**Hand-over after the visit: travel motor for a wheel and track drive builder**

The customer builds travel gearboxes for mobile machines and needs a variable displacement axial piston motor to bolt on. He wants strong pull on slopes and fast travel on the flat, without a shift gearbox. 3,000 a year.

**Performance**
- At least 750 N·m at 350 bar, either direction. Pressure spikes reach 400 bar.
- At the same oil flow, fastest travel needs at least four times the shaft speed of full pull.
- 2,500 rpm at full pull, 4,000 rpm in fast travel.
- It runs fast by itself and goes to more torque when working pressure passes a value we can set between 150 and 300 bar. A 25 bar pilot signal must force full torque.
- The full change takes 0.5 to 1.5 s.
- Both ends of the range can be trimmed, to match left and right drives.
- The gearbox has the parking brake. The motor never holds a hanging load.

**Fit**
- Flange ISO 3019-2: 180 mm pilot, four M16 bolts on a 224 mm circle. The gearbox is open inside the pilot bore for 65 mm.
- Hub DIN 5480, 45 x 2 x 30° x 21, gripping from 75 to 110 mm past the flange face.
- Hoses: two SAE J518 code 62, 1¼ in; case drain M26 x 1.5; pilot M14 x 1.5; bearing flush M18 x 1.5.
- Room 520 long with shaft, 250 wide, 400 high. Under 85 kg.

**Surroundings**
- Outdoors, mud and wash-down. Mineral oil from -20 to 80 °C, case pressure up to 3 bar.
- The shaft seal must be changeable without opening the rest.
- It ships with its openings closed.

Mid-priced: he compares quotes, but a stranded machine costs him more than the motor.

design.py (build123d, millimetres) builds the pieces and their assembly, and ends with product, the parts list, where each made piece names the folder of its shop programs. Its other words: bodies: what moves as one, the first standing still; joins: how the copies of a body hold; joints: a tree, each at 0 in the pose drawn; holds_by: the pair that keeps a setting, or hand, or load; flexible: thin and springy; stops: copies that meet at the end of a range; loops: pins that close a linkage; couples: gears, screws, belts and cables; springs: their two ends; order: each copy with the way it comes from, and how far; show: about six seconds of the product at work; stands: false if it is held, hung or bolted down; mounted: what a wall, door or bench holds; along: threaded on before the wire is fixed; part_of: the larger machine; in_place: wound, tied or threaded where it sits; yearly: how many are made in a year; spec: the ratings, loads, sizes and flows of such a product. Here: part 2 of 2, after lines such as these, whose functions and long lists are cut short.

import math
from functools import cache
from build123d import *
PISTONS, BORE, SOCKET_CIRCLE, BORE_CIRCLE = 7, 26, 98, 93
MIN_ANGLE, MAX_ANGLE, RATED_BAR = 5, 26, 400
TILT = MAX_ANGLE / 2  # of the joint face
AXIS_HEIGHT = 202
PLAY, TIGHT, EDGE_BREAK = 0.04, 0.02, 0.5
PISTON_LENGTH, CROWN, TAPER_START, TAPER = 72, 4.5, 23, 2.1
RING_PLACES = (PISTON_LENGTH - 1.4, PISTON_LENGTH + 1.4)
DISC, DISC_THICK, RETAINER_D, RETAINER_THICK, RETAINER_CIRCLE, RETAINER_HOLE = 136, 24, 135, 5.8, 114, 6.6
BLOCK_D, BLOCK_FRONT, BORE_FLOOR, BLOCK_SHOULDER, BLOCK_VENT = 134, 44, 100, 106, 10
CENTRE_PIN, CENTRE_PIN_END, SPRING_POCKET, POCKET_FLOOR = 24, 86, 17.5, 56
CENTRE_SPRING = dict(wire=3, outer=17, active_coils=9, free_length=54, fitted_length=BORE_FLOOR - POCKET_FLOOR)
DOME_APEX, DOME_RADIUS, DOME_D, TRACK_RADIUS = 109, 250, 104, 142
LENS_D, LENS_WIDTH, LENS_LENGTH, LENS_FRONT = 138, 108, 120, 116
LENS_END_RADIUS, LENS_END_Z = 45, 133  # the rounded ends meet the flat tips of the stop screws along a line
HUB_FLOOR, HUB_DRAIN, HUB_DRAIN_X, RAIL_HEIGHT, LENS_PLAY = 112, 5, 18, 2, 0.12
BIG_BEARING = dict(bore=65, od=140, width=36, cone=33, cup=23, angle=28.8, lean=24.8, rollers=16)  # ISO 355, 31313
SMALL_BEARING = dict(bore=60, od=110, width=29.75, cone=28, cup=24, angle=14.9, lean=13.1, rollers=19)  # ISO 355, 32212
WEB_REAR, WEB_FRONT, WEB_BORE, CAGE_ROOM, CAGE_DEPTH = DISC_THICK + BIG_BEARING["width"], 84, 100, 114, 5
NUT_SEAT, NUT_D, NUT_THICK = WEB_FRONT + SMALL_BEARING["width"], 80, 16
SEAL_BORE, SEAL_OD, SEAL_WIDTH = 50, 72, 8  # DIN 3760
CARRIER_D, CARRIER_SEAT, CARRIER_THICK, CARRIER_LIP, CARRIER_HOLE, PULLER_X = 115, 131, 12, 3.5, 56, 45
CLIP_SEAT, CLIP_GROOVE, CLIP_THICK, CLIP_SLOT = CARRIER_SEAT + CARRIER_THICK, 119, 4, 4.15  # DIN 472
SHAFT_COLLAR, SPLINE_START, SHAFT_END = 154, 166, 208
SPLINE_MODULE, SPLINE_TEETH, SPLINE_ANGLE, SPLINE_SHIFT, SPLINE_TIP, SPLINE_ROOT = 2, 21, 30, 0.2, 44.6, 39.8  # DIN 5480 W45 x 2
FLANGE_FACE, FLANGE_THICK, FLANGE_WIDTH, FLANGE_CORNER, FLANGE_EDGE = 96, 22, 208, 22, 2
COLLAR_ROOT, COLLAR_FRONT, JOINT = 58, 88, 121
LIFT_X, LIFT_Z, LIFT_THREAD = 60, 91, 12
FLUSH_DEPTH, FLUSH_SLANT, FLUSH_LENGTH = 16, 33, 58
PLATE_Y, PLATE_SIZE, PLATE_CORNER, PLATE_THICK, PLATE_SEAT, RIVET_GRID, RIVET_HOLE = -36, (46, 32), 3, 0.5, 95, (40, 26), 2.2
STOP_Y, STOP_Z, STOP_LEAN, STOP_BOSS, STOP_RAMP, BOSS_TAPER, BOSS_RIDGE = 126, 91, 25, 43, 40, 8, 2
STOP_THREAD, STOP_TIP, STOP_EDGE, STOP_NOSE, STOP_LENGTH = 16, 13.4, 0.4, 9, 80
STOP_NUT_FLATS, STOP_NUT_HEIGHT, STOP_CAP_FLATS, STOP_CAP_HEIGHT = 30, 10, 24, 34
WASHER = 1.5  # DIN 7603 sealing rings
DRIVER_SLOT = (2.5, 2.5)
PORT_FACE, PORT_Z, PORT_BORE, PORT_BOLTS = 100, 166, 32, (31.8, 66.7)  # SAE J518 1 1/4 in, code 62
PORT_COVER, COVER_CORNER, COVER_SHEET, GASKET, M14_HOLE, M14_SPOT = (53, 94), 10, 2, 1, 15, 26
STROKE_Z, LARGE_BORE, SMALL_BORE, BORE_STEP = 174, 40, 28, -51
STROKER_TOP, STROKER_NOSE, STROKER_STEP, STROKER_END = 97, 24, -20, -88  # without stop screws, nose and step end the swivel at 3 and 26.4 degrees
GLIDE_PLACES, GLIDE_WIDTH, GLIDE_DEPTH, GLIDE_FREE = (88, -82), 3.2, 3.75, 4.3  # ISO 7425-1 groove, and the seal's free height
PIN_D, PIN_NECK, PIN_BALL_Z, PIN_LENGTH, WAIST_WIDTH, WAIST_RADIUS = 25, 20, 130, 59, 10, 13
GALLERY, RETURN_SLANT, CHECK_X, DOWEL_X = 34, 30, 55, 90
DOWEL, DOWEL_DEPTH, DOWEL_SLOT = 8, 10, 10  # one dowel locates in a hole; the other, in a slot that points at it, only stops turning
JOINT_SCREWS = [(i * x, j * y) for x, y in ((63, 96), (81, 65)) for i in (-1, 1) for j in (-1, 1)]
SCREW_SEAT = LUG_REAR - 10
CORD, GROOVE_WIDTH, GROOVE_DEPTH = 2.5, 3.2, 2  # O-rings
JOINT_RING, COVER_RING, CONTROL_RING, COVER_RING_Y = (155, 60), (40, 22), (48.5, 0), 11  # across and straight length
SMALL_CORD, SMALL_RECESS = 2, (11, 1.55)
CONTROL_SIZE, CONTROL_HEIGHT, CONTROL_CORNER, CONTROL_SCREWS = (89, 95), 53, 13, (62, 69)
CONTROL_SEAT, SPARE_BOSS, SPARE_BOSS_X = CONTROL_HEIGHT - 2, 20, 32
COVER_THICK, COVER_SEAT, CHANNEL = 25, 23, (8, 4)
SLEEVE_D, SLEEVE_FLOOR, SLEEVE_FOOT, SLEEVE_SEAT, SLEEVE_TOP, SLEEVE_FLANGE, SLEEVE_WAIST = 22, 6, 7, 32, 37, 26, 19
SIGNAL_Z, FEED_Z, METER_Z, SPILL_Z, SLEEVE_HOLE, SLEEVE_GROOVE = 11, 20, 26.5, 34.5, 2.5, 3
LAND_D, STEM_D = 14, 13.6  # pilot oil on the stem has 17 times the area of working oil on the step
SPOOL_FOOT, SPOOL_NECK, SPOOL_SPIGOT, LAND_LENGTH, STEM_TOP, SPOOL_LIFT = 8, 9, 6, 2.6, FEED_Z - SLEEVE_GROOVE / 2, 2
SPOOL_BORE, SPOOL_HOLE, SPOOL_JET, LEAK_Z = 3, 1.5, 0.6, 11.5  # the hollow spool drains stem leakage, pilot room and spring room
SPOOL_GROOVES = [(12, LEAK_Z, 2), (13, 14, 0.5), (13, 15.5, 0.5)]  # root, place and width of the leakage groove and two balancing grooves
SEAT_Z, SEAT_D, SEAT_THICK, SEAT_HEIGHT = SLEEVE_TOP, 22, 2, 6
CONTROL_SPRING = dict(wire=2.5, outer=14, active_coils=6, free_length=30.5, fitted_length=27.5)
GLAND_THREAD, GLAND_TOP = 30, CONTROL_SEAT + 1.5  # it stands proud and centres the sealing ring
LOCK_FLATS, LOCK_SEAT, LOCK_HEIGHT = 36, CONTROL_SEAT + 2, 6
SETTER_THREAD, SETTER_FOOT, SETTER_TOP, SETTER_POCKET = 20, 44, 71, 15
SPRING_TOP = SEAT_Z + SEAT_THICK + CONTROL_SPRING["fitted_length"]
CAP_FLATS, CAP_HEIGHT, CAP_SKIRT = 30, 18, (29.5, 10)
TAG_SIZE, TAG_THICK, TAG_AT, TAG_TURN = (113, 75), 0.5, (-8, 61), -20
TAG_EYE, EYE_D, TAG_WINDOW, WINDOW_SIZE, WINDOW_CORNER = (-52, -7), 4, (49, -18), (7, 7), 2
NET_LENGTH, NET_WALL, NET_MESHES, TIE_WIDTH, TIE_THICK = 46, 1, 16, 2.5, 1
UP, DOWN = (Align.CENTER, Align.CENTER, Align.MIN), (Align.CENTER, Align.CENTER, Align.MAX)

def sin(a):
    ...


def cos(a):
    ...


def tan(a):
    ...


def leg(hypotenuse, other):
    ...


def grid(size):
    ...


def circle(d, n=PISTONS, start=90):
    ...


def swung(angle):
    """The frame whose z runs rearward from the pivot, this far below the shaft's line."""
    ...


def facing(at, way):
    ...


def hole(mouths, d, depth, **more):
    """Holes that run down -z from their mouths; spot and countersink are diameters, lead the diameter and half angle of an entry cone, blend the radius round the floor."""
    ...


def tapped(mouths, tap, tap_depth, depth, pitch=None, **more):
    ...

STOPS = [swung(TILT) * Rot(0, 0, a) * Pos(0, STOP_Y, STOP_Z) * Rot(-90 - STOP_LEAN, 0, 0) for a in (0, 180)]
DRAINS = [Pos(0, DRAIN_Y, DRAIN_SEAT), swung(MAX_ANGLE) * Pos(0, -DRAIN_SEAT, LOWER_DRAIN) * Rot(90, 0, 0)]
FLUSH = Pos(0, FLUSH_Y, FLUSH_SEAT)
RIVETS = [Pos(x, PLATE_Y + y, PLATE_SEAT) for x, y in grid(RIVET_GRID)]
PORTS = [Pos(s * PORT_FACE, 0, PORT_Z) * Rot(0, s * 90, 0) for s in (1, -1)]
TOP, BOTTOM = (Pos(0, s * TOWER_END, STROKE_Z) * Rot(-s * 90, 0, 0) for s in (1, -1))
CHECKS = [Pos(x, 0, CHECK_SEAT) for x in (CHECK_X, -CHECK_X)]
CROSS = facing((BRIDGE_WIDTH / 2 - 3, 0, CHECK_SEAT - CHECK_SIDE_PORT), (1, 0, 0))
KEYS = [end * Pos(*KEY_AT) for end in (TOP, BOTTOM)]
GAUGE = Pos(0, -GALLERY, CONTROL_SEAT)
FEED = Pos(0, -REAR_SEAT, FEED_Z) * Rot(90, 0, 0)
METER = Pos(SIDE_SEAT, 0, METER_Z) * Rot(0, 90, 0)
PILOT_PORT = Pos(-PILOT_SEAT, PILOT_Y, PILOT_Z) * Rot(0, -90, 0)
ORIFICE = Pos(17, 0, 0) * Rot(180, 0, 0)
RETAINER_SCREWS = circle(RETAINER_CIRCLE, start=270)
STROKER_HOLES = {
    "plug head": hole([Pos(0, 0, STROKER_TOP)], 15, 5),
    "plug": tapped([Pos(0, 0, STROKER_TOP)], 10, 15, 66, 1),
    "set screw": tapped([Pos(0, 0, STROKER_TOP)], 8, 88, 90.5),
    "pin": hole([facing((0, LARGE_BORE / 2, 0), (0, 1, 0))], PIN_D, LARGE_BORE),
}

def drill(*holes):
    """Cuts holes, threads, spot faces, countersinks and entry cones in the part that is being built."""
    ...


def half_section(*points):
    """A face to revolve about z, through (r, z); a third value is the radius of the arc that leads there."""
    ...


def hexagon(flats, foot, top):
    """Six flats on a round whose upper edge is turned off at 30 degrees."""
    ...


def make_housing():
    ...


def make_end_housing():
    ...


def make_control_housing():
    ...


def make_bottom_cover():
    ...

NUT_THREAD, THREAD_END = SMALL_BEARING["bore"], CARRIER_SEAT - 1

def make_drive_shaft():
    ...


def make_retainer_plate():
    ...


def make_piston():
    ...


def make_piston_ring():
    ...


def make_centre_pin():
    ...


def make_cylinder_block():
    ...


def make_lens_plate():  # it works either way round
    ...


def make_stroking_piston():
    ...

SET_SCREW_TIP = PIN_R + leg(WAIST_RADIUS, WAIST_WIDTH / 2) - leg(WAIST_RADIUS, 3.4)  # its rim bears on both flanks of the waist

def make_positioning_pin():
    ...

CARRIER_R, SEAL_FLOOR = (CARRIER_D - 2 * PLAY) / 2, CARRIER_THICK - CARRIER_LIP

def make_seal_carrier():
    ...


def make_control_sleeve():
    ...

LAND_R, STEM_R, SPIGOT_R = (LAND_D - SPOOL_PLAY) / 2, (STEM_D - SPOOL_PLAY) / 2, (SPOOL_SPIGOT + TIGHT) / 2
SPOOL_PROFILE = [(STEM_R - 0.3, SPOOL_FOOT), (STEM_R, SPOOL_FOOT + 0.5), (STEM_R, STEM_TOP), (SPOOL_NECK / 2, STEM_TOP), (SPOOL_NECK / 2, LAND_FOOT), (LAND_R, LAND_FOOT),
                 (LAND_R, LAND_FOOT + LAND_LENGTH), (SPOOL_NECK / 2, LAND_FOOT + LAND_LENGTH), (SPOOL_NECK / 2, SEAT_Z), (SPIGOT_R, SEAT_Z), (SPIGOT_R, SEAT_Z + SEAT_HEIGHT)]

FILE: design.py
SPOOL_HOLES = hole([facing((STEM_R, 0, z), (1, 0, 0)) for z in (LEAK_Z, SLEEVE_SEAT)], SPOOL_HOLE, LAND_D)


def make_control_spool():
    with BuildPart() as spool:
        revolve(half_section((0, SPOOL_FOOT), *SPOOL_PROFILE, (0, SEAT_Z + SEAT_HEIGHT)))
        for root, z, width in SPOOL_GROOVES:
            with Locations((0, 0, z - width / 2)):
                add(make_ring(root, LAND_D, width), mode=Mode.SUBTRACT)
        with Locations((0, 0, SEAT_Z + SEAT_HEIGHT)):
            CounterBoreHole(SPOOL_JET / 2, SPOOL_BORE / 2, SEAT_Z + SEAT_HEIGHT - LEAK_Z + 1)
        drill(SPOOL_HOLES)
    return spool.part


SEAT_PILOT = CONTROL_SPRING["outer"] / 2 - CONTROL_SPRING["wire"] - 0.5
SEAT_PROFILE = [(SEAT_D / 2, 0), (SEAT_D / 2, SEAT_THICK), (SEAT_PILOT, SEAT_THICK), (SEAT_PILOT, SEAT_HEIGHT - 0.5), (SEAT_PILOT - 0.5, SEAT_HEIGHT)]


def make_spring_seat():
    with BuildPart() as seat:
        revolve(half_section((0, 0), *SEAT_PROFILE, (0, SEAT_HEIGHT)))
        Hole(SPOOL_SPIGOT / 2)
    return seat.part


GLAND_FOOT, GLAND_ROOM, GLAND_STOP = SLEEVE_TOP, SEAT_D + 1, SEAT_Z + SEAT_THICK + SPOOL_LIFT
GLAND_PROFILE = [(GLAND_THREAD / 2 - 1.2, GLAND_FOOT), (GLAND_THREAD / 2, GLAND_FOOT + 1.2), (GLAND_THREAD / 2, GLAND_TOP)]


def make_spring_housing():
    with BuildPart() as gland:
        revolve(half_section((0, GLAND_FOOT), *GLAND_PROFILE, (0, GLAND_TOP)))
        with Locations((0, 0, GLAND_TOP)):
            Box(2 * GLAND_THREAD, *DRIVER_SLOT, align=DOWN, mode=Mode.SUBTRACT)
        with Locations(facing((0, 0, GLAND_FOOT), (0, 0, -1))):
            CounterBoreHole(SETTER_THREAD / 2, GLAND_ROOM / 2, GLAND_STOP - GLAND_FOOT)
    return gland.part


SETTER_PROFILE = [(SETTER_THREAD / 2, SETTER_FOOT), (SETTER_THREAD / 2, SETTER_TOP - 1.2), (SETTER_THREAD / 2 - 1.2, SETTER_TOP)]


def make_setting_screw():
    with BuildPart() as screw:
        revolve(half_section((0, SETTER_FOOT), *SETTER_PROFILE, (0, SETTER_TOP)))
        Cylinder(SETTER_POCKET / 2, SPRING_TOP, align=UP, mode=Mode.SUBTRACT)
        with Locations((0, 0, SETTER_TOP)):
            Box(2 * SETTER_THREAD, *DRIVER_SLOT, align=DOWN, mode=Mode.SUBTRACT)
    return screw.part


CAP_HOLE = tapped([Rot(180, 0, 0)], SETTER_THREAD, 13, CAP_HEIGHT - 2.5, 1.5)
LOCK_HOLE = tapped([Rot(180, 0, 0)], SETTER_THREAD, LOCK_HEIGHT + 4, LOCK_HEIGHT + 7, 1.5)
STOP_NUT_HOLE = tapped([Rot(180, 0, 0)], STOP_THREAD, STOP_NUT_HEIGHT + 4, STOP_NUT_HEIGHT + 5)
STOP_CAP_HOLE = tapped([Rot(180, 0, 0)], STOP_THREAD, 27, STOP_CAP_HEIGHT - 3)


def make_control_nut():
    with BuildPart() as nut:
        add(hexagon(LOCK_FLATS, 0, LOCK_HEIGHT))
        drill(LOCK_HOLE)
    return nut.part


def make_control_cap():
    with BuildPart() as cap:
        Cylinder(CAP_SKIRT[0] / 2, CAP_SKIRT[1], align=UP)
        add(hexagon(CAP_FLATS, CAP_SKIRT[1], CAP_HEIGHT))
        drill(CAP_HOLE)
    return cap.part


def make_stop_cap():
    with BuildPart() as cap:
        add(hexagon(STOP_CAP_FLATS, 0, STOP_CAP_HEIGHT))
        drill(STOP_CAP_HOLE)
    return cap.part


def make_stop_nut():
    with BuildPart() as nut:
        add(hexagon(STOP_NUT_FLATS, 0, STOP_NUT_HEIGHT))
        drill(STOP_NUT_HOLE)
    return nut.part


STOP_PROFILE = [(STOP_TIP / 2 - STOP_EDGE, 0), (STOP_TIP / 2, STOP_EDGE, STOP_EDGE), (STOP_TIP / 2, STOP_NOSE - 1.5), (STOP_THREAD / 2, STOP_NOSE),
                (STOP_THREAD / 2, STOP_LENGTH - 1.5), (STOP_THREAD / 2 - 1.5, STOP_LENGTH)]


def make_stop_screw():
    with BuildPart() as screw:
        revolve(half_section((0, 0), *STOP_PROFILE, (0, STOP_LENGTH)))
        with Locations((0, 0, STOP_LENGTH)):
            Box(2 * STOP_THREAD, *DRIVER_SLOT, align=DOWN, mode=Mode.SUBTRACT)
    return screw.part


def make_port_cover(thickness=COVER_SHEET):
    with BuildPart() as cover:
        with BuildSketch():
            RectangleRounded(*PORT_COVER, COVER_CORNER)
            with Locations(*grid(PORT_BOLTS)):
                Circle(M14_HOLE / 2, mode=Mode.SUBTRACT)
        extrude(amount=thickness)
    return cover.part


def make_port_gasket():
    return make_port_cover(GASKET)


def make_nameplate():
    with BuildPart() as plate:
        with BuildSketch():
            RectangleRounded(*PLATE_SIZE, PLATE_CORNER)
            with Locations(*grid(RIVET_GRID)):
                Circle(RIVET_HOLE / 2, mode=Mode.SUBTRACT)
        extrude(amount=PLATE_THICK)
    return plate.part


def make_warning_tag():
    with BuildPart() as tag:
        with BuildSketch():
            Rectangle(*TAG_SIZE)
            with Locations(TAG_EYE):
                Circle(EYE_D / 2, mode=Mode.SUBTRACT)
            with Locations(TAG_WINDOW):
                RectangleRounded(*WINDOW_SIZE, WINDOW_CORNER, mode=Mode.SUBTRACT)
        extrude(amount=TAG_THICK)
    return tag.part


def make_ring(bore, od, height):
    with BuildPart() as ring:
        Cylinder(od / 2, height, align=UP)
        Hole(bore / 2)
    return ring.part


def make_spring(wire, outer, fitted_length, **_):
    return make_ring(outer - 2 * wire, outer, fitted_length)


def make_centre_spring():
    return make_spring(**CENTRE_SPRING)


def make_control_spring():
    return make_spring(**CONTROL_SPRING)


# Bought parts


def make_bearing(bore, od, width, cone, cup, angle, lean, rollers):
    """Cup and cone of a taper roller bearing; the cup's back lies on z = 0."""
    pitch, low, high, half = (bore + od) / 4, width - 0.87 * cone, width - 0.15 * cone, angle - lean
    apex, reach, long = width - 0.58 * cone - pitch / tan(lean), pitch / sin(lean), 0.62 * cone
    small, large = ((z - apex) * tan(lean - half) + 0.3 for z in (low, high))
    with BuildPart() as outer:
        revolve(half_section((PLAY - apex * tan(angle), 0), (od / 2 - 1.5, 0), (od / 2, 1.5), (od / 2, cup), (PLAY + (cup - apex) * tan(angle), cup)))
    with BuildPart() as inner:
        revolve(half_section((bore / 2, width - cone), (small + 1.5, width - cone), (small + 1.5, low), (small, low), (large, high),
                             (large + 4, high), (large + 4, width), (bore / 2 + 2, width), (bore / 2, width - 2)))
        with Locations(*[Rot(0, 0, 360 * (k + 0.5) / rollers) * Pos(0, 0, apex) * Rot(0, lean, 0) * Pos(0, 0, reach) for k in range(rollers)]):
            Cone((reach - long / 2) * tan(half), (reach + long / 2) * tan(half), long)
    return outer.part, inner.part


def make_bearing_nut():
    with BuildPart() as nut:
        add(make_ring(NUT_THREAD, NUT_D, NUT_THICK))
        with PolarLocations(NUT_D / 2, 4):
            Box(6, 7, NUT_THICK, align=UP, mode=Mode.SUBTRACT)
    return nut.part


def make_shaft_seal():
    r, out, w = SEAL_BORE / 2, SEAL_OD / 2, SEAL_WIDTH
    with BuildPart() as seal:
        revolve(half_section((r + 1.8, 0), (out - 0.8, 0), (out, 0.8), (out, w), (out - 3, w), (out - 3, 2.2), (r + 2.8, 2.2), (r + 2.8, w - 0.4), (r + 1.8, w - 0.4), (r, w - 2.2), (r + 1.6, 2.2)))
    return seal.part


def make_circlip():
    r = CLIP_GROOVE / 2
    with BuildPart() as clip:
        with BuildSketch():
            Circle(r)
            with Locations((0, -2)):
                Circle(r - 7.3, mode=Mode.SUBTRACT)
            with Locations((-11, 7.5 - r), (11, 7.5 - r)):
                Circle(4.5)
                Circle(1.75, mode=Mode.SUBTRACT)
            Rectangle(14, 2 * r, align=(Align.CENTER, Align.MAX), mode=Mode.SUBTRACT)
        extrude(amount=CLIP_THICK)
    return clip.part


def make_o_ring(across, straight=0, cord=CORD):
    with BuildPart() as ring:
        if straight:
            with BuildSketch(mode=Mode.PRIVATE) as path:
                SlotCenterToCenter(straight, across, rotation=90)
            with BuildSketch(Plane(path.wire() @ 0, z_dir=path.wire() % 0)):
                Circle(cord / 2)
            sweep(path=path.wire())
        else:
            Torus(across / 2, cord / 2)
    return ring.part


def make_socket_screw(d, length, head, height, key, socket):
    """Cap screws (ISO 4762), screw plugs (DIN 908) and, without a head, set screws."""
    with BuildPart() as screw:
        Cylinder(d / 2, length, align=DOWN)
        chamfer(screw.edges().group_by(Axis.Z)[0], 0.6)
        if head:
            Cylinder(head / 2, height, align=UP)
            chamfer(screw.edges().group_by(Axis.Z)[-1], height / 10)
        with BuildSketch(Plane.XY.offset(height)):
            RegularPolygon(key / 2, 6, major_radius=False, rotation=30)
        extrude(amount=-socket, mode=Mode.SUBTRACT)
    return screw.part


def make_orifice():
    with BuildPart() as orifice:
        add(make_socket_screw(6, 6, 0, 0, 3, 3))
        Cylinder(2.25, 10, align=DOWN)
        Hole(0.5)
    return orifice.part


def make_port_bolt():
    with BuildPart() as bolt:
        add(hexagon(21, 0, 8.8))
        Cylinder(7, 20, align=DOWN)
    return bolt.part


def make_check_valve():
    """Oil passes from the nose to the waist, and not back."""
    with BuildPart() as valve:
        add(hexagon(22.2, 0, 8))
        for d, top, foot in ((15.9, 0, 3), (19.05, 3, 13), (9.7, 13, 19), (12.64, 19, 28)):
            with Locations((0, 0, -top)):
                Cylinder(d / 2, foot - top, align=DOWN)
        drill(hole([facing((0, 0, -28), (0, 0, -1))], 7, 10))
    return valve.part


def make_transit_plug(d, collar, flats):
    with BuildPart() as plug:
        Cylinder(d / 2, 9, align=DOWN)
        Cylinder(collar / 2, 1.5, align=UP)
        add(hexagon(flats, 1.5, 9))
        with Locations((0, 0, 9)):
            Box(1.5, collar, 3, align=DOWN, mode=Mode.SUBTRACT)
    return plug.part


def make_rivet():
    with BuildPart() as rivet:
        revolve(half_section((0, -5), (1, -5), (1, 0), (1.8, 0), (0, 1.3, 1.9)))
    return rivet.part


def make_shaft_net():
    mesh = math.pi * SPLINE_TIP / NET_MESHES
    with BuildPart() as net:
        add(make_ring(SPLINE_TIP - 4 * TIGHT, SPLINE_TIP + 2 * NET_WALL, NET_LENGTH))
        with Locations(*[Rot(0, 0, 360 * (k + row / 2 + 0.25) / NET_MESHES) * Pos(0, 0, 1 + (row + 1) * mesh / 2) * Rot(45, 0, 0) for row in range(9) for k in range(NET_MESHES // 2)]):
            with Locations((SPLINE_TIP / 2, 0), (-SPLINE_TIP / 2, 0)):
                Box(5, 0.55 * mesh, 0.55 * mesh, mode=Mode.SUBTRACT)
    return net.part


def make_tie(length, height):
    with BuildPart() as tie:
        with BuildSketch(Plane.YZ):
            RectangleRounded(length + TIE_THICK, height + TIE_THICK, 2 * TIE_THICK)
            RectangleRounded(length - TIE_THICK, height - TIE_THICK, TIE_THICK, mode=Mode.SUBTRACT)
        extrude(amount=TIE_WIDTH / 2, both=True)
        with Locations((0, length / 2, -height / 2)):
            Box(4.7, 3.6, 5, align=(Align.CENTER, Align.MIN, Align.MIN))
    return tie.part


MOTOR = Pos(0, 0, AXIS_HEIGHT)
SHAFT, DISC_FACE = MOTOR * Rot(-90, 0, 0), MOTOR * swung(0)
END, BLOCK = MOTOR * swung(TILT), MOTOR * swung(MAX_ANGLE)
CONTROL, COVER = END * TOP, END * BOTTOM
PIN_Y = -PIN_BALL_Z * tan(MAX_ANGLE - TILT)
STROKE = PIN_BALL_Z * tan(TILT - MIN_ANGLE) - PIN_Y
STROKER = END * Pos(0, PIN_Y, STROKE_Z) * Rot(-90, 0, 0)
TAG = MOTOR * Pos(*TAG_AT, FLANGE_WIDTH / 2) * Rot(0, 0, TAG_TURN)
SMALL_PLUGS = [STROKER * Pos(0, 0, STROKER_TOP - STROKER_HOLES["plug head"]["depth"]), END * CROSS, CONTROL * GAUGE, CONTROL * FEED, CONTROL * METER]


def point(place, x=0, y=0, z=0):
    return (place * Pos(x, y, z)).position


def way(place):
    return Plane(place).z_dir


def piston_place(socket, bore):
    """The ball lies in its socket and the rings on the axis of their bore."""
    ball = point(DISC_FACE, *socket)
    aside = point(BLOCK, *bore) - ball
    aside -= way(BLOCK) * aside.dot(way(BLOCK))
    return facing(ball, aside + way(BLOCK) * leg(PISTON_LENGTH, aside.length))


def stop_depth(swing):
    """From the boss to the screw's tip, with the lens this far off its middle."""
    lean = STOP_LEAN - swing
    return STOP_Y * cos(STOP_LEAN) - STOP_Z * sin(STOP_LEAN) - (LENS_LENGTH / 2 - LENS_END_RADIUS) * cos(lean) + LENS_END_Z * sin(lean) - LENS_END_RADIUS


PISTON_PLACES = [piston_place(*pair) for pair in zip(circle(SOCKET_CIRCLE), circle(BORE_CIRCLE))]
STOP_PLACES = [MOTOR * stop for stop in STOPS]
EYE = point(TAG, *TAG_EYE)
TIE_LENGTH = FLANGE_FACE + 0.3 + TIE_THICK / 2 - EYE.Y
TIE_HEIGHT = FLANGE_WIDTH / 2 + TAG_THICK + TIE_THICK - LIFT_Z - leg(LIFT_THREAD / 2 - 0.3, abs(EYE.X + LIFT_X) + TIE_WIDTH / 2)

if __name__ == "__main__":
    big_cup, big_cone = make_bearing(**BIG_BEARING)
    small_cup, small_cone = make_bearing(**SMALL_BEARING)
    piston, piston_ring, port_cover, port_gasket = make_piston(), make_piston_ring(), make_port_cover(), make_port_gasket()
    stop_screw, stop_nut, stop_cap, port_bolt = make_stop_screw(), make_stop_nut(), make_stop_cap(), make_port_bolt()
    assembly = Compound(children=[
        MOTOR * make_housing(),  # Housing-1
        END * make_end_housing(),  # End housing-1
        CONTROL * make_control_housing(),  # Control housing-1
        COVER * make_bottom_cover(),  # Bottom cover-1
        SHAFT * make_drive_shaft(),  # Drive shaft-1
        DISC_FACE * make_retainer_plate(),  # Retainer plate-1
        *[place * piston for place in PISTON_PLACES],  # Piston
        *[place * Pos(0, 0, z) * Rot(0, 0, a) * piston_ring for place in PISTON_PLACES for z, a in zip(RING_PLACES, (0, 180))],  # Piston ring
        BLOCK * make_centre_pin(),  # Centre pin-1
        BLOCK * Pos(0, 0, POCKET_FLOOR) * make_centre_spring(),  # Centre spring-1
        BLOCK * make_cylinder_block(),  # Cylinder block-1
        BLOCK * make_lens_plate(),  # Lens plate-1
        STROKER * make_stroking_piston(),  # Stroking piston-1
        END * Pos(0, PIN_Y, PIN_BALL_Z) * make_positioning_pin(),  # Positioning pin-1
        SHAFT * Pos(0, 0, CARRIER_SEAT) * make_seal_carrier(),  # Seal carrier-1
        CONTROL * make_control_sleeve(),  # Control sleeve-1
        CONTROL * make_control_spool(),  # Control spool-1
        CONTROL * Pos(0, 0, SEAT_Z) * make_spring_seat(),  # Spring seat-1
        CONTROL * Pos(0, 0, SEAT_Z + SEAT_THICK) * make_control_spring(),  # Control spring-1
        CONTROL * make_spring_housing(),  # Spring housing-1
        CONTROL * make_setting_screw(),  # Setting screw-1
        CONTROL * Pos(0, 0, LOCK_SEAT) * Rot(0, 0, 25) * make_control_nut(),  # Control nut-1
        CONTROL * Pos(0, 0, LOCK_SEAT + LOCK_HEIGHT + WASHER) * make_control_cap(),  # Control cap-1
        *[place * Pos(0, 0, -stop_depth(swing)) * stop_screw for place, swing in zip(STOP_PLACES, (TILT - MIN_ANGLE, MAX_ANGLE - TILT))],  # Stop screw
        *[place * Pos(0, 0, WASHER) * stop_nut for place in STOP_PLACES],  # Stop nut
        *[place * Pos(0, 0, STOP_NUT_HEIGHT + 2 * WASHER) * Rot(0, 0, 10) * stop_cap for place in STOP_PLACES],  # Stop cap
        *[END * port * port_gasket for port in PORTS],  # Port gasket
        *[END * port * Pos(0, 0, GASKET) * port_cover for port in PORTS],  # Port cover
        MOTOR * Pos(0, PLATE_Y, PLATE_SEAT) * make_nameplate(),  # Nameplate-1
        TAG * make_warning_tag(),  # Warning tag-1
        DISC_FACE * Pos(0, 0, -WEB_REAR) * big_cup,  # Large bearing cup-1
        DISC_FACE * Pos(0, 0, -WEB_REAR) * big_cone,  # Large bearing cone-1
        SHAFT * Pos(0, 0, WEB_FRONT) * small_cup,  # Small bearing cup-1
        SHAFT * Pos(0, 0, WEB_FRONT) * small_cone,  # Small bearing cone-1
        SHAFT * Pos(0, 0, NUT_SEAT) * make_bearing_nut(),  # Bearing nut-1
        DISC_FACE * Pos(0, 0, -CARRIER_SEAT - SEAL_FLOOR) * make_shaft_seal(),  # Shaft seal-1
        SHAFT * Pos(0, 0, CLIP_SEAT) * make_circlip(),  # Circlip-1
        SHAFT * Pos(0, 0, CARRIER_SEAT + CARRIER_THICK / 2) * make_o_ring(110 + CORD),  # Carrier O-ring-1
        END * Pos(0, 0, JOINT + GROOVE_DEPTH / 2) * make_o_ring(*JOINT_RING),  # Joint O-ring-1
        CONTROL * Pos(0, 0, GROOVE_DEPTH / 2) * make_o_ring(*CONTROL_RING),  # Control O-ring-1
        COVER * Pos(0, COVER_RING_Y, GROOVE_DEPTH / 2) * make_o_ring(*COVER_RING),  # Cover O-ring-1
        *[CONTROL * Pos(0, y, SMALL_RECESS[1] / 2) * make_o_ring(SMALL_RECESS[0] - SMALL_CORD, cord=SMALL_CORD) for y in (-GALLERY, GALLERY)],  # Gallery O-ring
        STROKER * Pos(0, 0, GLIDE_PLACES[0] - 1.5) * make_ring(LARGE_BORE - 2 * GLIDE_FREE, LARGE_BORE, 3),  # Large glide seal-1
        STROKER * Pos(0, 0, GLIDE_PLACES[1] - 1.5) * make_ring(SMALL_BORE - 2 * GLIDE_FREE, SMALL_BORE, 3),  # Small glide seal-1
        STROKER * Pos(0, 0, SET_SCREW_TIP + 16) * make_socket_screw(8, 16, 0, 0, 4, 5),  # Set screw-1
        *[DISC_FACE * Pos(x, y, RETAINER_THICK) * make_socket_screw(6, 16, 10, 6, 5, 3.3) for x, y in RETAINER_SCREWS],  # Retainer screw
        *[END * Pos(x, y, SCREW_SEAT) * make_socket_screw(12, 45, 18, 12, 10, 6.6) for x, y in JOINT_SCREWS],  # Joint screw
        *[CONTROL * Pos(x, y, CONTROL_SEAT) * make_socket_screw(14, 75, 21, 14, 12, 7.7) for x, y in grid(CONTROL_SCREWS)],  # Control screw
        *[COVER * Pos(x, y, COVER_SEAT) * make_socket_screw(14, 45, 21, 14, 12, 7.7) for x, y in grid(CONTROL_SCREWS)],  # Cover screw
        *[END * port * Pos(x, y, GASKET + COVER_SHEET) * Rot(0, 0, 30) * port_bolt for port in PORTS for x, y in grid(PORT_BOLTS)],  # Port bolt
        *[END * Pos(x, 0, JOINT - 12) * Cylinder(DOWEL / 2, 20, align=UP) for x in (-DOWEL_X, DOWEL_X)],  # Dowel
        *[END * place * Pos(0, 0, -12) * Cylinder(DOWEL / 2, 20, align=UP) for place in KEYS],  # Dowel
        *[END * place * make_check_valve() for place in CHECKS],  # Check valve
        *[END * place * Pos(0, 0, -1.2) * make_o_ring(16.36 + 2.21, cord=2.21) for place in CHECKS],  # Check O-ring
        CONTROL * ORIFICE * Pos(0, 0, -1) * make_orifice(),  # Orifice-1
        *[place * make_socket_screw(10, 8, 14, 4, 5, 5) for place in SMALL_PLUGS],  # Small plug
        MOTOR * FLUSH * make_ring(18, 24, WASHER),  # Flush ring-1
        MOTOR * FLUSH * Pos(0, 0, WASHER) * make_socket_screw(18, 12, 23, 4, 8, 8),  # Flush plug-1
        MOTOR * DRAINS[1] * make_ring(26, 31, 2),  # Drain ring-1
        MOTOR * DRAINS[1] * Pos(0, 0, 2) * make_socket_screw(26, 16, 31, 4, 12, 9),  # Drain plug-1
        *[place * Pos(0, 0, z) * make_ring(STOP_THREAD, 22, WASHER) for z in (0, WASHER + STOP_NUT_HEIGHT) for place in STOP_PLACES],  # Stop ring
        CONTROL * Pos(0, 0, CONTROL_SEAT) * make_ring(GLAND_THREAD, 36, 2),  # Gland ring-1
        CONTROL * Pos(0, 0, LOCK_SEAT + LOCK_HEIGHT) * make_ring(SETTER_THREAD, 26, WASHER),  # Cap ring-1
        MOTOR * DRAINS[0] * make_transit_plug(26, 28, 14),  # Drain transit plug-1
        CONTROL * PILOT_PORT * Rot(0, 0, 90) * make_transit_plug(14, 17, 10),  # Pilot transit plug-1
        *[MOTOR * place * Pos(0, 0, PLATE_THICK) * make_rivet() for place in RIVETS],  # Rivet
        SHAFT * Pos(0, 0, SHAFT_END + 2 - NET_LENGTH) * make_shaft_net(),  # Shaft net-1
        Pos(EYE + (0, TIE_LENGTH / 2, TAG_THICK + (TIE_THICK - TIE_HEIGHT) / 2)) * make_tie(TIE_LENGTH, TIE_HEIGHT),  # Tie-1
    ])


def copies(name, count, first=1):
    return [f"{name}-{k}" for k in range(first, first + count)]


def put(names, place, travel):
    """An assembly step: the copies come in along the z of this place."""
    return {"put": [names] if isinstance(names, str) else names, "from": way(place), "travel": travel}


def threaded_in(name, place):
    """A piston passes its hole in the retainer upright, and is then leaned over."""
    axis = way(place).cross(way(DISC_FACE)).normalized()
    return {**put(name, SHAFT, 110), "turn": {"at": place.position, "axis": axis, "angle": way(place).get_angle(way(DISC_FACE))}}


def thread(male, d, pitch, start, end, place=Location()):
    return {"male": male, "d": d, "pitch": pitch, "from": point(place, z=start), "to": point(place, z=end)}


def bought(name, material="steel", finish="zinc steel", screwed=None, **more):
    if screwed:
        d, pitch, length = screwed
        more["threads"] = [thread(length < 0, d, pitch, 0, length)]
    return {"bought": name, "material": material, "finish": finish, **more}


GREY, YELLOW = "#5d6265 paint", "#e0b81c plastic"
IRON, NITRIDING, CASE, FREE_CUTTING = "ductile iron", "nitriding steel 31CrMoV9", "case-hardening steel 16MnCr5", "free-cutting steel 11SMnPb30"
FKM, COPPER, BEARING = ("rubber FKM", "black rubber"), ("copper", "copper"), ("bearing steel 100Cr6", "ground steel")
MADE = {
    "Housing": (IRON, GREY), "End housing": ("ductile iron GJS-600", GREY), "Control housing": (IRON, GREY), "Bottom cover": (IRON, GREY),
    "Drive shaft": ("alloy steel 42CrMo4", "ground steel"), "Retainer plate": ("alloy steel 42CrMo4", "steel"),
    "Piston": (NITRIDING, "ground steel"), "Piston ring": (NITRIDING, "steel"), "Centre pin": (CASE, "ground steel"),
    "Centre spring": ("spring steel", "steel"), "Cylinder block": ("ductile iron GJS-600", "cast iron"), "Lens plate": (NITRIDING, "ground steel"),
    "Stroking piston": (NITRIDING, "ground steel"), "Positioning pin": ("alloy steel 42CrMo4", "ground steel"), "Seal carrier": ("steel C45", "blackened steel"),
    "Control sleeve": (CASE, "ground steel"), "Control spool": (CASE, "ground steel"), "Spring seat": (FREE_CUTTING, "steel"),
    "Control spring": ("spring steel", "steel"), "Spring housing": (FREE_CUTTING, "blackened steel"), "Setting screw": (FREE_CUTTING, "blackened steel"),
    "Control nut": (FREE_CUTTING, GREY), "Control cap": (FREE_CUTTING, GREY),
    "Stop screw": ("alloy steel 42CrMo4", "blackened steel"), "Stop nut": (FREE_CUTTING, GREY), "Stop cap": (FREE_CUTTING, GREY),
    "Port gasket": ("rubber NBR", "black rubber"), "Port cover": ("steel DC01", GREY),
    "Nameplate": ("aluminium 5052-H32", "#2e2c2b paint"), "Warning tag": ("PP", "#d81e28 plastic"),
}
THREADS = {
    "Housing": [thread(False, STOP_THREAD, 2, 0, -30, stop) for stop in STOPS],
    "Control housing": [thread(False, GLAND_THREAD, 1.5, CONTROL_SEAT, SLEEVE_SEAT + 3)],
    "Spring housing": [thread(True, GLAND_THREAD, 1.5, GLAND_FOOT, GLAND_TOP), thread(False, SETTER_THREAD, 1.5, GLAND_STOP, GLAND_TOP)],
    "Setting screw": [thread(True, SETTER_THREAD, 1.5, SETTER_FOOT, SETTER_TOP)],
    "Control nut": [thread(False, SETTER_THREAD, 1.5, 0, LOCK_HEIGHT)],
    "Control cap": [thread(False, SETTER_THREAD, 1.5, 0, CAP_HOLE["tap_depth"])],
    "Stop screw": [thread(True, STOP_THREAD, 2, STOP_NOSE, STOP_LENGTH)],
    "Stop nut": [thread(False, STOP_THREAD, 2, 0, STOP_NUT_HEIGHT)],
    "Stop cap": [thread(False, STOP_THREAD, 2, 0, STOP_CAP_HOLE["tap_depth"])],
}
BOUGHT = {
    **{f"Large bearing {ring}": bought("taper roller bearing 31313, 65 x 140 x 36", *BEARING) for ring in ("cup", "cone")},
    **{f"Small bearing {ring}": bought("taper roller bearing 32212, 60 x 110 x 29.75", *BEARING) for ring in ("cup", "cone")},
    "Bearing nut": bought("precision lock nut M60 x 2, 80 x 16, axial locking screws", finish="blackened steel", screwed=(NUT_THREAD, 2, NUT_THICK)),
    "Shaft seal": bought("rotary shaft seal 50 x 72 x 8, type A, FKM, 5 bar", *FKM),
    "Circlip": bought("bore circlip DIN 472 115 x 4, groove 119 x 4.15", "spring steel", "blackened steel"),
    "Carrier O-ring": bought("ORING 110x2.5", *FKM), "Control O-ring": bought("ORING 46x2.5", *FKM), "Gallery O-ring": bought("ORING 7x2", *FKM),
    "Joint O-ring": bought("O-ring 190 x 2.5, FKM, laid in an oval groove", *FKM), "Cover O-ring": bought("O-ring 52 x 2.5, FKM, laid in an oval groove", *FKM),
    "Large glide seal": bought("piston seal ISO 7425-1 40 x 32.5 x 3.2, PTFE glide ring on FKM, 600 bar", *FKM),
    "Small glide seal": bought("piston seal ISO 7425-1 28 x 20.5 x 3.2, PTFE glide ring on FKM, 600 bar", *FKM),
    # the socket cap screws are class 12.9
    "Set screw": {"bought": "ISO4026 M8x16"}, "Retainer screw": {"bought": "ISO4762 M6x16"},
    "Joint screw": {"bought": "ISO4762 M12x45", "finish": GREY}, "Control screw": {"bought": "ISO4762 M14x75", "finish": GREY},
    "Cover screw": {"bought": "ISO4762 M14x45", "finish": GREY}, "Port bolt": {"bought": "ISO4017 M14x20", "finish": GREY},
    "Dowel": {"bought": "ISO2338 8x20"},
    "Check valve": bought("high-pressure check cartridge size 08, 3/4-16 UNF, 420 bar", finish=GREY, threads=[thread(True, 19.05, 1.588, -3, -13)]),
    "Check O-ring": bought("O-ring AS568-908, 16.36 x 2.21, FKM, supplied on the cartridge", *FKM),
    "Orifice": bought("orifice screw M6 x 10 with dog point, bore 1", screwed=(6, 1, -6)),
    "Small plug": bought("port plug ISO 9974-4 M10x1 with its own FKM seal, hexagon socket 5, 400 bar", finish=GREY, screwed=(10, 1, -8)),
    "Flush plug": bought("screw plug DIN908 M18x1.5, steel, hexagon socket 8", finish=GREY, screwed=(18, 1.5, -12)),
    "Drain plug": bought("screw plug DIN908 M26x1.5, steel, hexagon socket 12", finish=GREY, screwed=(26, 1.5, -16)),
    "Flush ring": bought("flat sealing ring DIN 7603 18 x 24 x 1.5, copper, for M18", *COPPER),
    "Drain ring": bought("flat sealing ring DIN 7603 26 x 31 x 2, copper, for M26", *COPPER),
    "Stop ring": bought("flat sealing ring DIN 7603 16 x 22 x 1.5, copper, for M16", "copper", GREY),
    "Gland ring": bought("flat sealing ring DIN 7603 30 x 36 x 2, copper, for M30", "copper", GREY),
    "Cap ring": bought("flat sealing ring DIN 7603 20 x 26 x 1.5, copper, for M20", "copper", GREY),
    "Drain transit plug": bought("threaded protection plug M26x1.5", "HDPE", YELLOW, (26, 1.5, -9)),
    "Pilot transit plug": bought("threaded protection plug M14x1.5", "HDPE", YELLOW, (14, 1.5, -9)),
    "Rivet": bought("round head grooved pin ISO 8746 2 x 5", finish="blackened steel"),
    "Shaft net": bought("protective net sleeve for 25 to 50 mm", "LDPE", "#d9cb55 plastic", flexible=True),
    "Tie": bought("cable tie 2.5 x 100, nylon, 80 N", "PA6", "white plastic", flexible=True),
}
BALL_ENDS = sorted([*zip(copies("Piston", PISTONS), PISTON_PLACES), ("Centre pin-1", BLOCK)], key=lambda pair: pair[1].position.Z)

product = {
    "name": "Variable displacement bent-axis piston motor, 160 cm3",
    "yearly": 3000,
    "part_of": "travel gearbox", "stands": False, "mounted": ["Housing-1"],  # the control starts at the smallest displacement, so it is no winch motor
    "pieces": {**{name: {"folder": name.lower().replace(" ", "_"), "material": material, "finish": finish, "threads": THREADS.get(name, []), "flexible": name in ("Piston ring", "Warning tag")}
                  for name, (material, finish) in MADE.items()}, **BOUGHT},
    "bodies": {
        "frame": ["Housing-1"],
        "shaft": ["Drive shaft-1", "Retainer plate-1", *copies("Retainer screw", PISTONS), "Large bearing cone-1", "Small bearing cone-1", "Bearing nut-1", "Shaft net-1"],
        "lens": ["Lens plate-1"],
        "block": ["Cylinder block-1", "Centre pin-1", "Centre spring-1"],  # the block slides on the pin, and the spring presses it onto the lens
        "stroker": ["Stroking piston-1", "Positioning pin-1", "Set screw-1", "Large glide seal-1", "Small glide seal-1", "Small plug-1"],
        "spool": ["Control spool-1", "Spring seat-1"],
        **{f"piston {k}": [f"Piston-{k}", *copies("Piston ring", 2, 2 * k - 1)] for k in range(1, PISTONS + 1)},
    },
    "joins": [
        *[[f"{size} bearing {ring}-1", seat, "press"] for size in ("Large", "Small") for ring, seat in (("cup", "Housing-1"), ("cone", "Drive shaft-1"))],
        *[[pin, "Housing-1", "press"] for pin in copies("Dowel", 2) + copies("Rivet", 4)],  # drawn at nominal size: m6 and raised grooves give the grip
        *[[pin, "End housing-1", "press"] for pin in copies("Dowel", 2, 3)],
        *[[screw, "Drive shaft-1", "glue"] for screw in copies("Retainer screw", PISTONS)], ["Set screw-1", "Stroking piston-1", "glue"],  # screwed tight, with thread locker
        ["Shaft seal-1", "Seal carrier-1", "press"],  # drawn as fitted: its rubber jacket is 0.3 larger
        ["Control sleeve-1", "Control housing-1", "press"], ["Spring seat-1", "Control spool-1", "press"],
        ["Shaft net-1", "Drive shaft-1", "press"],  # it is stretched over the spline by hand
        ["Circlip-1", "Housing-1", "snap"],  # closed with pliers, it springs into its groove
        ["Tie-1", "Housing-1", "tie"], ["Tie-1", "Warning tag-1", "tie"],
    ],

    "joints": [
        {"name": "shaft", "type": "hinge", "on": "frame", "moves": "shaft", "at": point(SHAFT, z=WEB_REAR), "axis": way(DISC_FACE)},
        # the lens slides on two curved rails about this axis, and oil on the stroking piston holds it; there is no hinge pin
        {"name": "swivel", "type": "hinge", "on": "frame", "moves": "lens", "at": MOTOR.position, "axis": [-1, 0, 0], "range": [0, MAX_ANGLE - MIN_ANGLE], "holds_by": "load"},
        {"name": "block", "type": "hinge", "on": "lens", "moves": "block", "at": point(BLOCK, z=DOME_APEX), "axis": way(BLOCK)},
        {"name": "stroke", "type": "slide", "on": "frame", "moves": "stroker", "at": STROKER.position, "axis": way(STROKER), "range": [0, math.ceil(STROKE * 10) / 10], "holds_by": "load"},
        {"name": "spool", "type": "slide", "on": "frame", "moves": "spool", "at": point(CONTROL, z=METER_Z), "axis": way(CONTROL), "range": [0, SPOOL_LIFT]},
        *[{"name": f"piston {k}", "type": "ball", "on": "shaft", "moves": f"piston {k}", "at": place.position, "axis": way(place)} for k, place in enumerate(PISTON_PLACES, 1)],
    ],
    "loops": [
        {"between": ["lens", "stroker"], "type": "slot", "at": point(END, 0, PIN_Y, PIN_BALL_Z), "axis": [1, 0, 0], "along": way(BLOCK)},
        *[{"between": ["block", f"piston {k}"], "type": "slot", "at": point(place, z=PISTON_LENGTH), "along": way(BLOCK)} for k, place in enumerate(PISTON_PLACES, 1)],
    ],
    # the tapered shanks of all seven pistons drive the block in turn, with up to 1.4 degrees of lag
    "couples": [{"follows": "block", "drive": "shaft", "ratio": 1, "between": ["Cylinder block-1", "Piston-2"]}],
    "stops": [
        {"joint": "swivel", "at": 0, "between": ["Lens plate-1", "Stop screw-2"]},
        {"joint": "swivel", "at": MAX_ANGLE - MIN_ANGLE, "between": ["Lens plate-1", "Stop screw-1"]},
        {"joint": "spool", "at": 0, "between": ["Spring seat-1", "Control sleeve-1"]},
        {"joint": "spool", "at": SPOOL_LIFT, "between": ["Spring seat-1", "Spring housing-1"]},
    ],
    "springs": [{"copy": "Control spring-1", "from": ["spool", point(CONTROL, z=SEAT_Z + SEAT_THICK)], "to": ["frame", point(CONTROL, z=SPRING_TOP)]}],
    "order": [
        {"put": ["Housing-1"]}, put("Large bearing cup-1", DISC_FACE, 220), put("Small bearing cup-1", SHAFT, 80),
        {"group": "pistons", "steps": [
            {"put": ["Retainer plate-1"]}, put(copies("Retainer screw", PISTONS), DISC_FACE, 20),  # they are driven once the plate lies on the disc, with the pistons upright
            # pistons and pin pass through the plate, then the rings are sprung over the crowns
            *[threaded_in(*pair) for pair in BALL_ENDS], {"put": copies("Piston ring", 2 * PISTONS), "in_place": "opened"}]},
        {"group": "rotor", "steps": [
            {"put": ["Drive shaft-1"]}, put("Large bearing cone-1", SHAFT, 200), put("@pistons", DISC_FACE, 30)]},
        put("@rotor", DISC_FACE, 370), put("Small bearing cone-1", SHAFT, 130), put("Bearing nut-1", SHAFT, 100),
        {"group": "carrier", "steps": [{"put": ["Seal carrier-1"]}, put("Shaft seal-1", DISC_FACE, 15), put("Carrier O-ring-1", SHAFT, 15)]},
        put("@carrier", SHAFT, 85), put("Circlip-1", SHAFT, 70),
        put("Centre spring-1", BLOCK, 90), put("Cylinder block-1", BLOCK, 110), put(copies("Dowel", 2), END, 20),
        {"group": "stroker", "steps": [{"put": ["Stroking piston-1"]}, put("Large glide seal-1", CONTROL, 15), put("Small glide seal-1", COVER, 15)]},
        {"group": "end", "steps": [
            {"put": ["End housing-1"]}, put("Dowel-3", CONTROL, 20), put("Dowel-4", COVER, 20),
            put("@stroker", CONTROL, 245), put("Positioning pin-1", END * Rot(180, 0, 0), 75),
            put("Set screw-1", CONTROL, 150), put("Small plug-1", CONTROL, 80),
            put("Lens plate-1", BLOCK * Rot(180, 0, 0), 45), put("Joint O-ring-1", END * Rot(180, 0, 0), 40)]},
        put("@end", END, 60), put(copies("Joint screw", 8), END, 130),
        put("Cover O-ring-1", COVER, 10), put("Bottom cover-1", COVER, 30), put(copies("Cover screw", 4), COVER, 50),
        *[step for k in (1, 2) for step in (
            {"group": f"check {k}", "steps": [{"put": [f"Check valve-{k}"]}, {"put": [f"Check O-ring-{k}"], "in_place": "opened"}]}, put(f"@check {k}", END, 35))],
        {"group": "spool", "steps": [{"put": ["Control spool-1"]}, put("Spring seat-1", CONTROL, 10)]},
        {"group": "control", "steps": [
            {"put": ["Control housing-1"]}, put(["Orifice-1", "Control O-ring-1", *copies("Gallery O-ring", 2)], COVER, 12),
            *[put(name, CONTROL, 50) for name in ("Control sleeve-1", "@spool", "Spring housing-1", "Control spring-1", "Setting screw-1", "Gland ring-1", "Control nut-1", "Cap ring-1", "Control cap-1")]]},
        put("@control", CONTROL, 30), put(copies("Control screw", 4), CONTROL, 80),
        *[put(f"Small plug-{k}", place, 15) for k, place in enumerate(SMALL_PLUGS[1:], 2)],
        *[put(name, place, 70) for k, place in enumerate(STOP_PLACES, 1) for name in (f"Stop screw-{k}", f"Stop ring-{k}", f"Stop nut-{k}", f"Stop ring-{k + 2}", f"Stop cap-{k}")],
        *[put(names, END * port, 25) for k, port in enumerate(PORTS, 1) for names in (f"Port gasket-{k}", f"Port cover-{k}", copies("Port bolt", 4, 4 * k - 3))],
        put("Drain ring-1", DRAINS[1], 25), put("Drain plug-1", DRAINS[1], 25), put("Flush ring-1", MOTOR, 25), put("Flush plug-1", MOTOR, 25),
        put("Nameplate-1", MOTOR, 20), put(copies("Rivet", 4), MOTOR, 20),
        put("Drain transit plug-1", MOTOR, 25), put("Pilot transit plug-1", CONTROL * PILOT_PORT, 20), put("Shaft net-1", SHAFT, 50),
        put("Warning tag-1", MOTOR, 20), {"put": ["Tie-1"], "in_place": "tied"},
    ],
    "spec": {
        "size": [465, 224, 360], "grams": 75000,
        "mates": [
            ["Housing-1", "PCD 224"], ["Housing-1", "ISO 3019-2 pilot 180"], ["Drive shaft-1", "DIN 5480 W45x2"], ["Housing-1", "M26x1.5"], ["Control housing-1", "M14x1.5"],
            *[["End housing-1", "SAE J518 code 62 port 32", point(END * port), way(END * port)] for port in PORTS],
            *[["End housing-1", "cavity 08", point(END * check), way(END)] for check in CHECKS],
        ],
        "loads": [
            {"joint": "shaft", "newton_metres": 1019}, {"in": "Housing-1", "bar": 5},
            *[{"in": copy, "bar": RATED_BAR} for copy in ("Cylinder block-1", "End housing-1", "Control housing-1", "Bottom cover-1")],
        ],
        "work": [{"drive": "stroke", "by": "fluid", "out": "swivel", "travel": MAX_ANGLE - MIN_ANGLE}],
        "flows": [
            *[{"of": "mineral oil", "bar": RATED_BAR, "in": point(END * port, z=-3), "out": point(BLOCK, *circle(BORE_CIRCLE)[k], BORE_FLOOR - 2), "bore": 10} for port, k in zip(PORTS, (5, 2))],
            {"of": "mineral oil", "bar": RATED_BAR, "in": point(CONTROL * GAUGE, z=-15), "out": point(CONTROL, z=-5), "open": {"spool": SPOOL_LIFT}, "shut": {"spool": 0}, "bore": 0.7},
            {"of": "mineral oil", "bar": RATED_BAR, "in": point(CONTROL * GAUGE, z=-15), "out": point(COVER, z=-2), "bore": 3},
            {"of": "mineral oil", "bar": 5, "in": point(CONTROL, z=-5), "out": point(END, y=60, z=60), "open": {"spool": 0}, "shut": {"spool": SPOOL_LIFT}, "bore": 0.7},
            {"of": "mineral oil", "bar": 5, "in": point(BLOCK, HUB_DRAIN_X, 0, HUB_FLOOR), "out": point(END, y=60, z=60), "bore": 1.5},
            {"of": "mineral oil", "bar": 5, "in": point(END, y=60, z=60), "out": point(MOTOR * DRAINS[0], z=-12), "bore": 12},
            {"of": "mineral oil", "bar": 5, "in": point(MOTOR * FLUSH, z=2 - FLUSH_DEPTH), "out": point(SHAFT, y=NUT_D / 2 + 7, z=CARRIER_SEAT - 6), "bore": 4},
        ],
    },
    "show": [
        {"move": {"shaft": 360}, "seconds": 2, "steady": True},
        {"move": {"shaft": 720, "swivel": MAX_ANGLE - MIN_ANGLE}, "seconds": 1.3, "steady": True},
        {"move": {"shaft": 1440, "spool": SPOOL_LIFT}, "seconds": 1.3, "steady": True},
        {"move": {"shaft": 1800, "swivel": 0}, "seconds": 1.4, "steady": True},
    ],
}
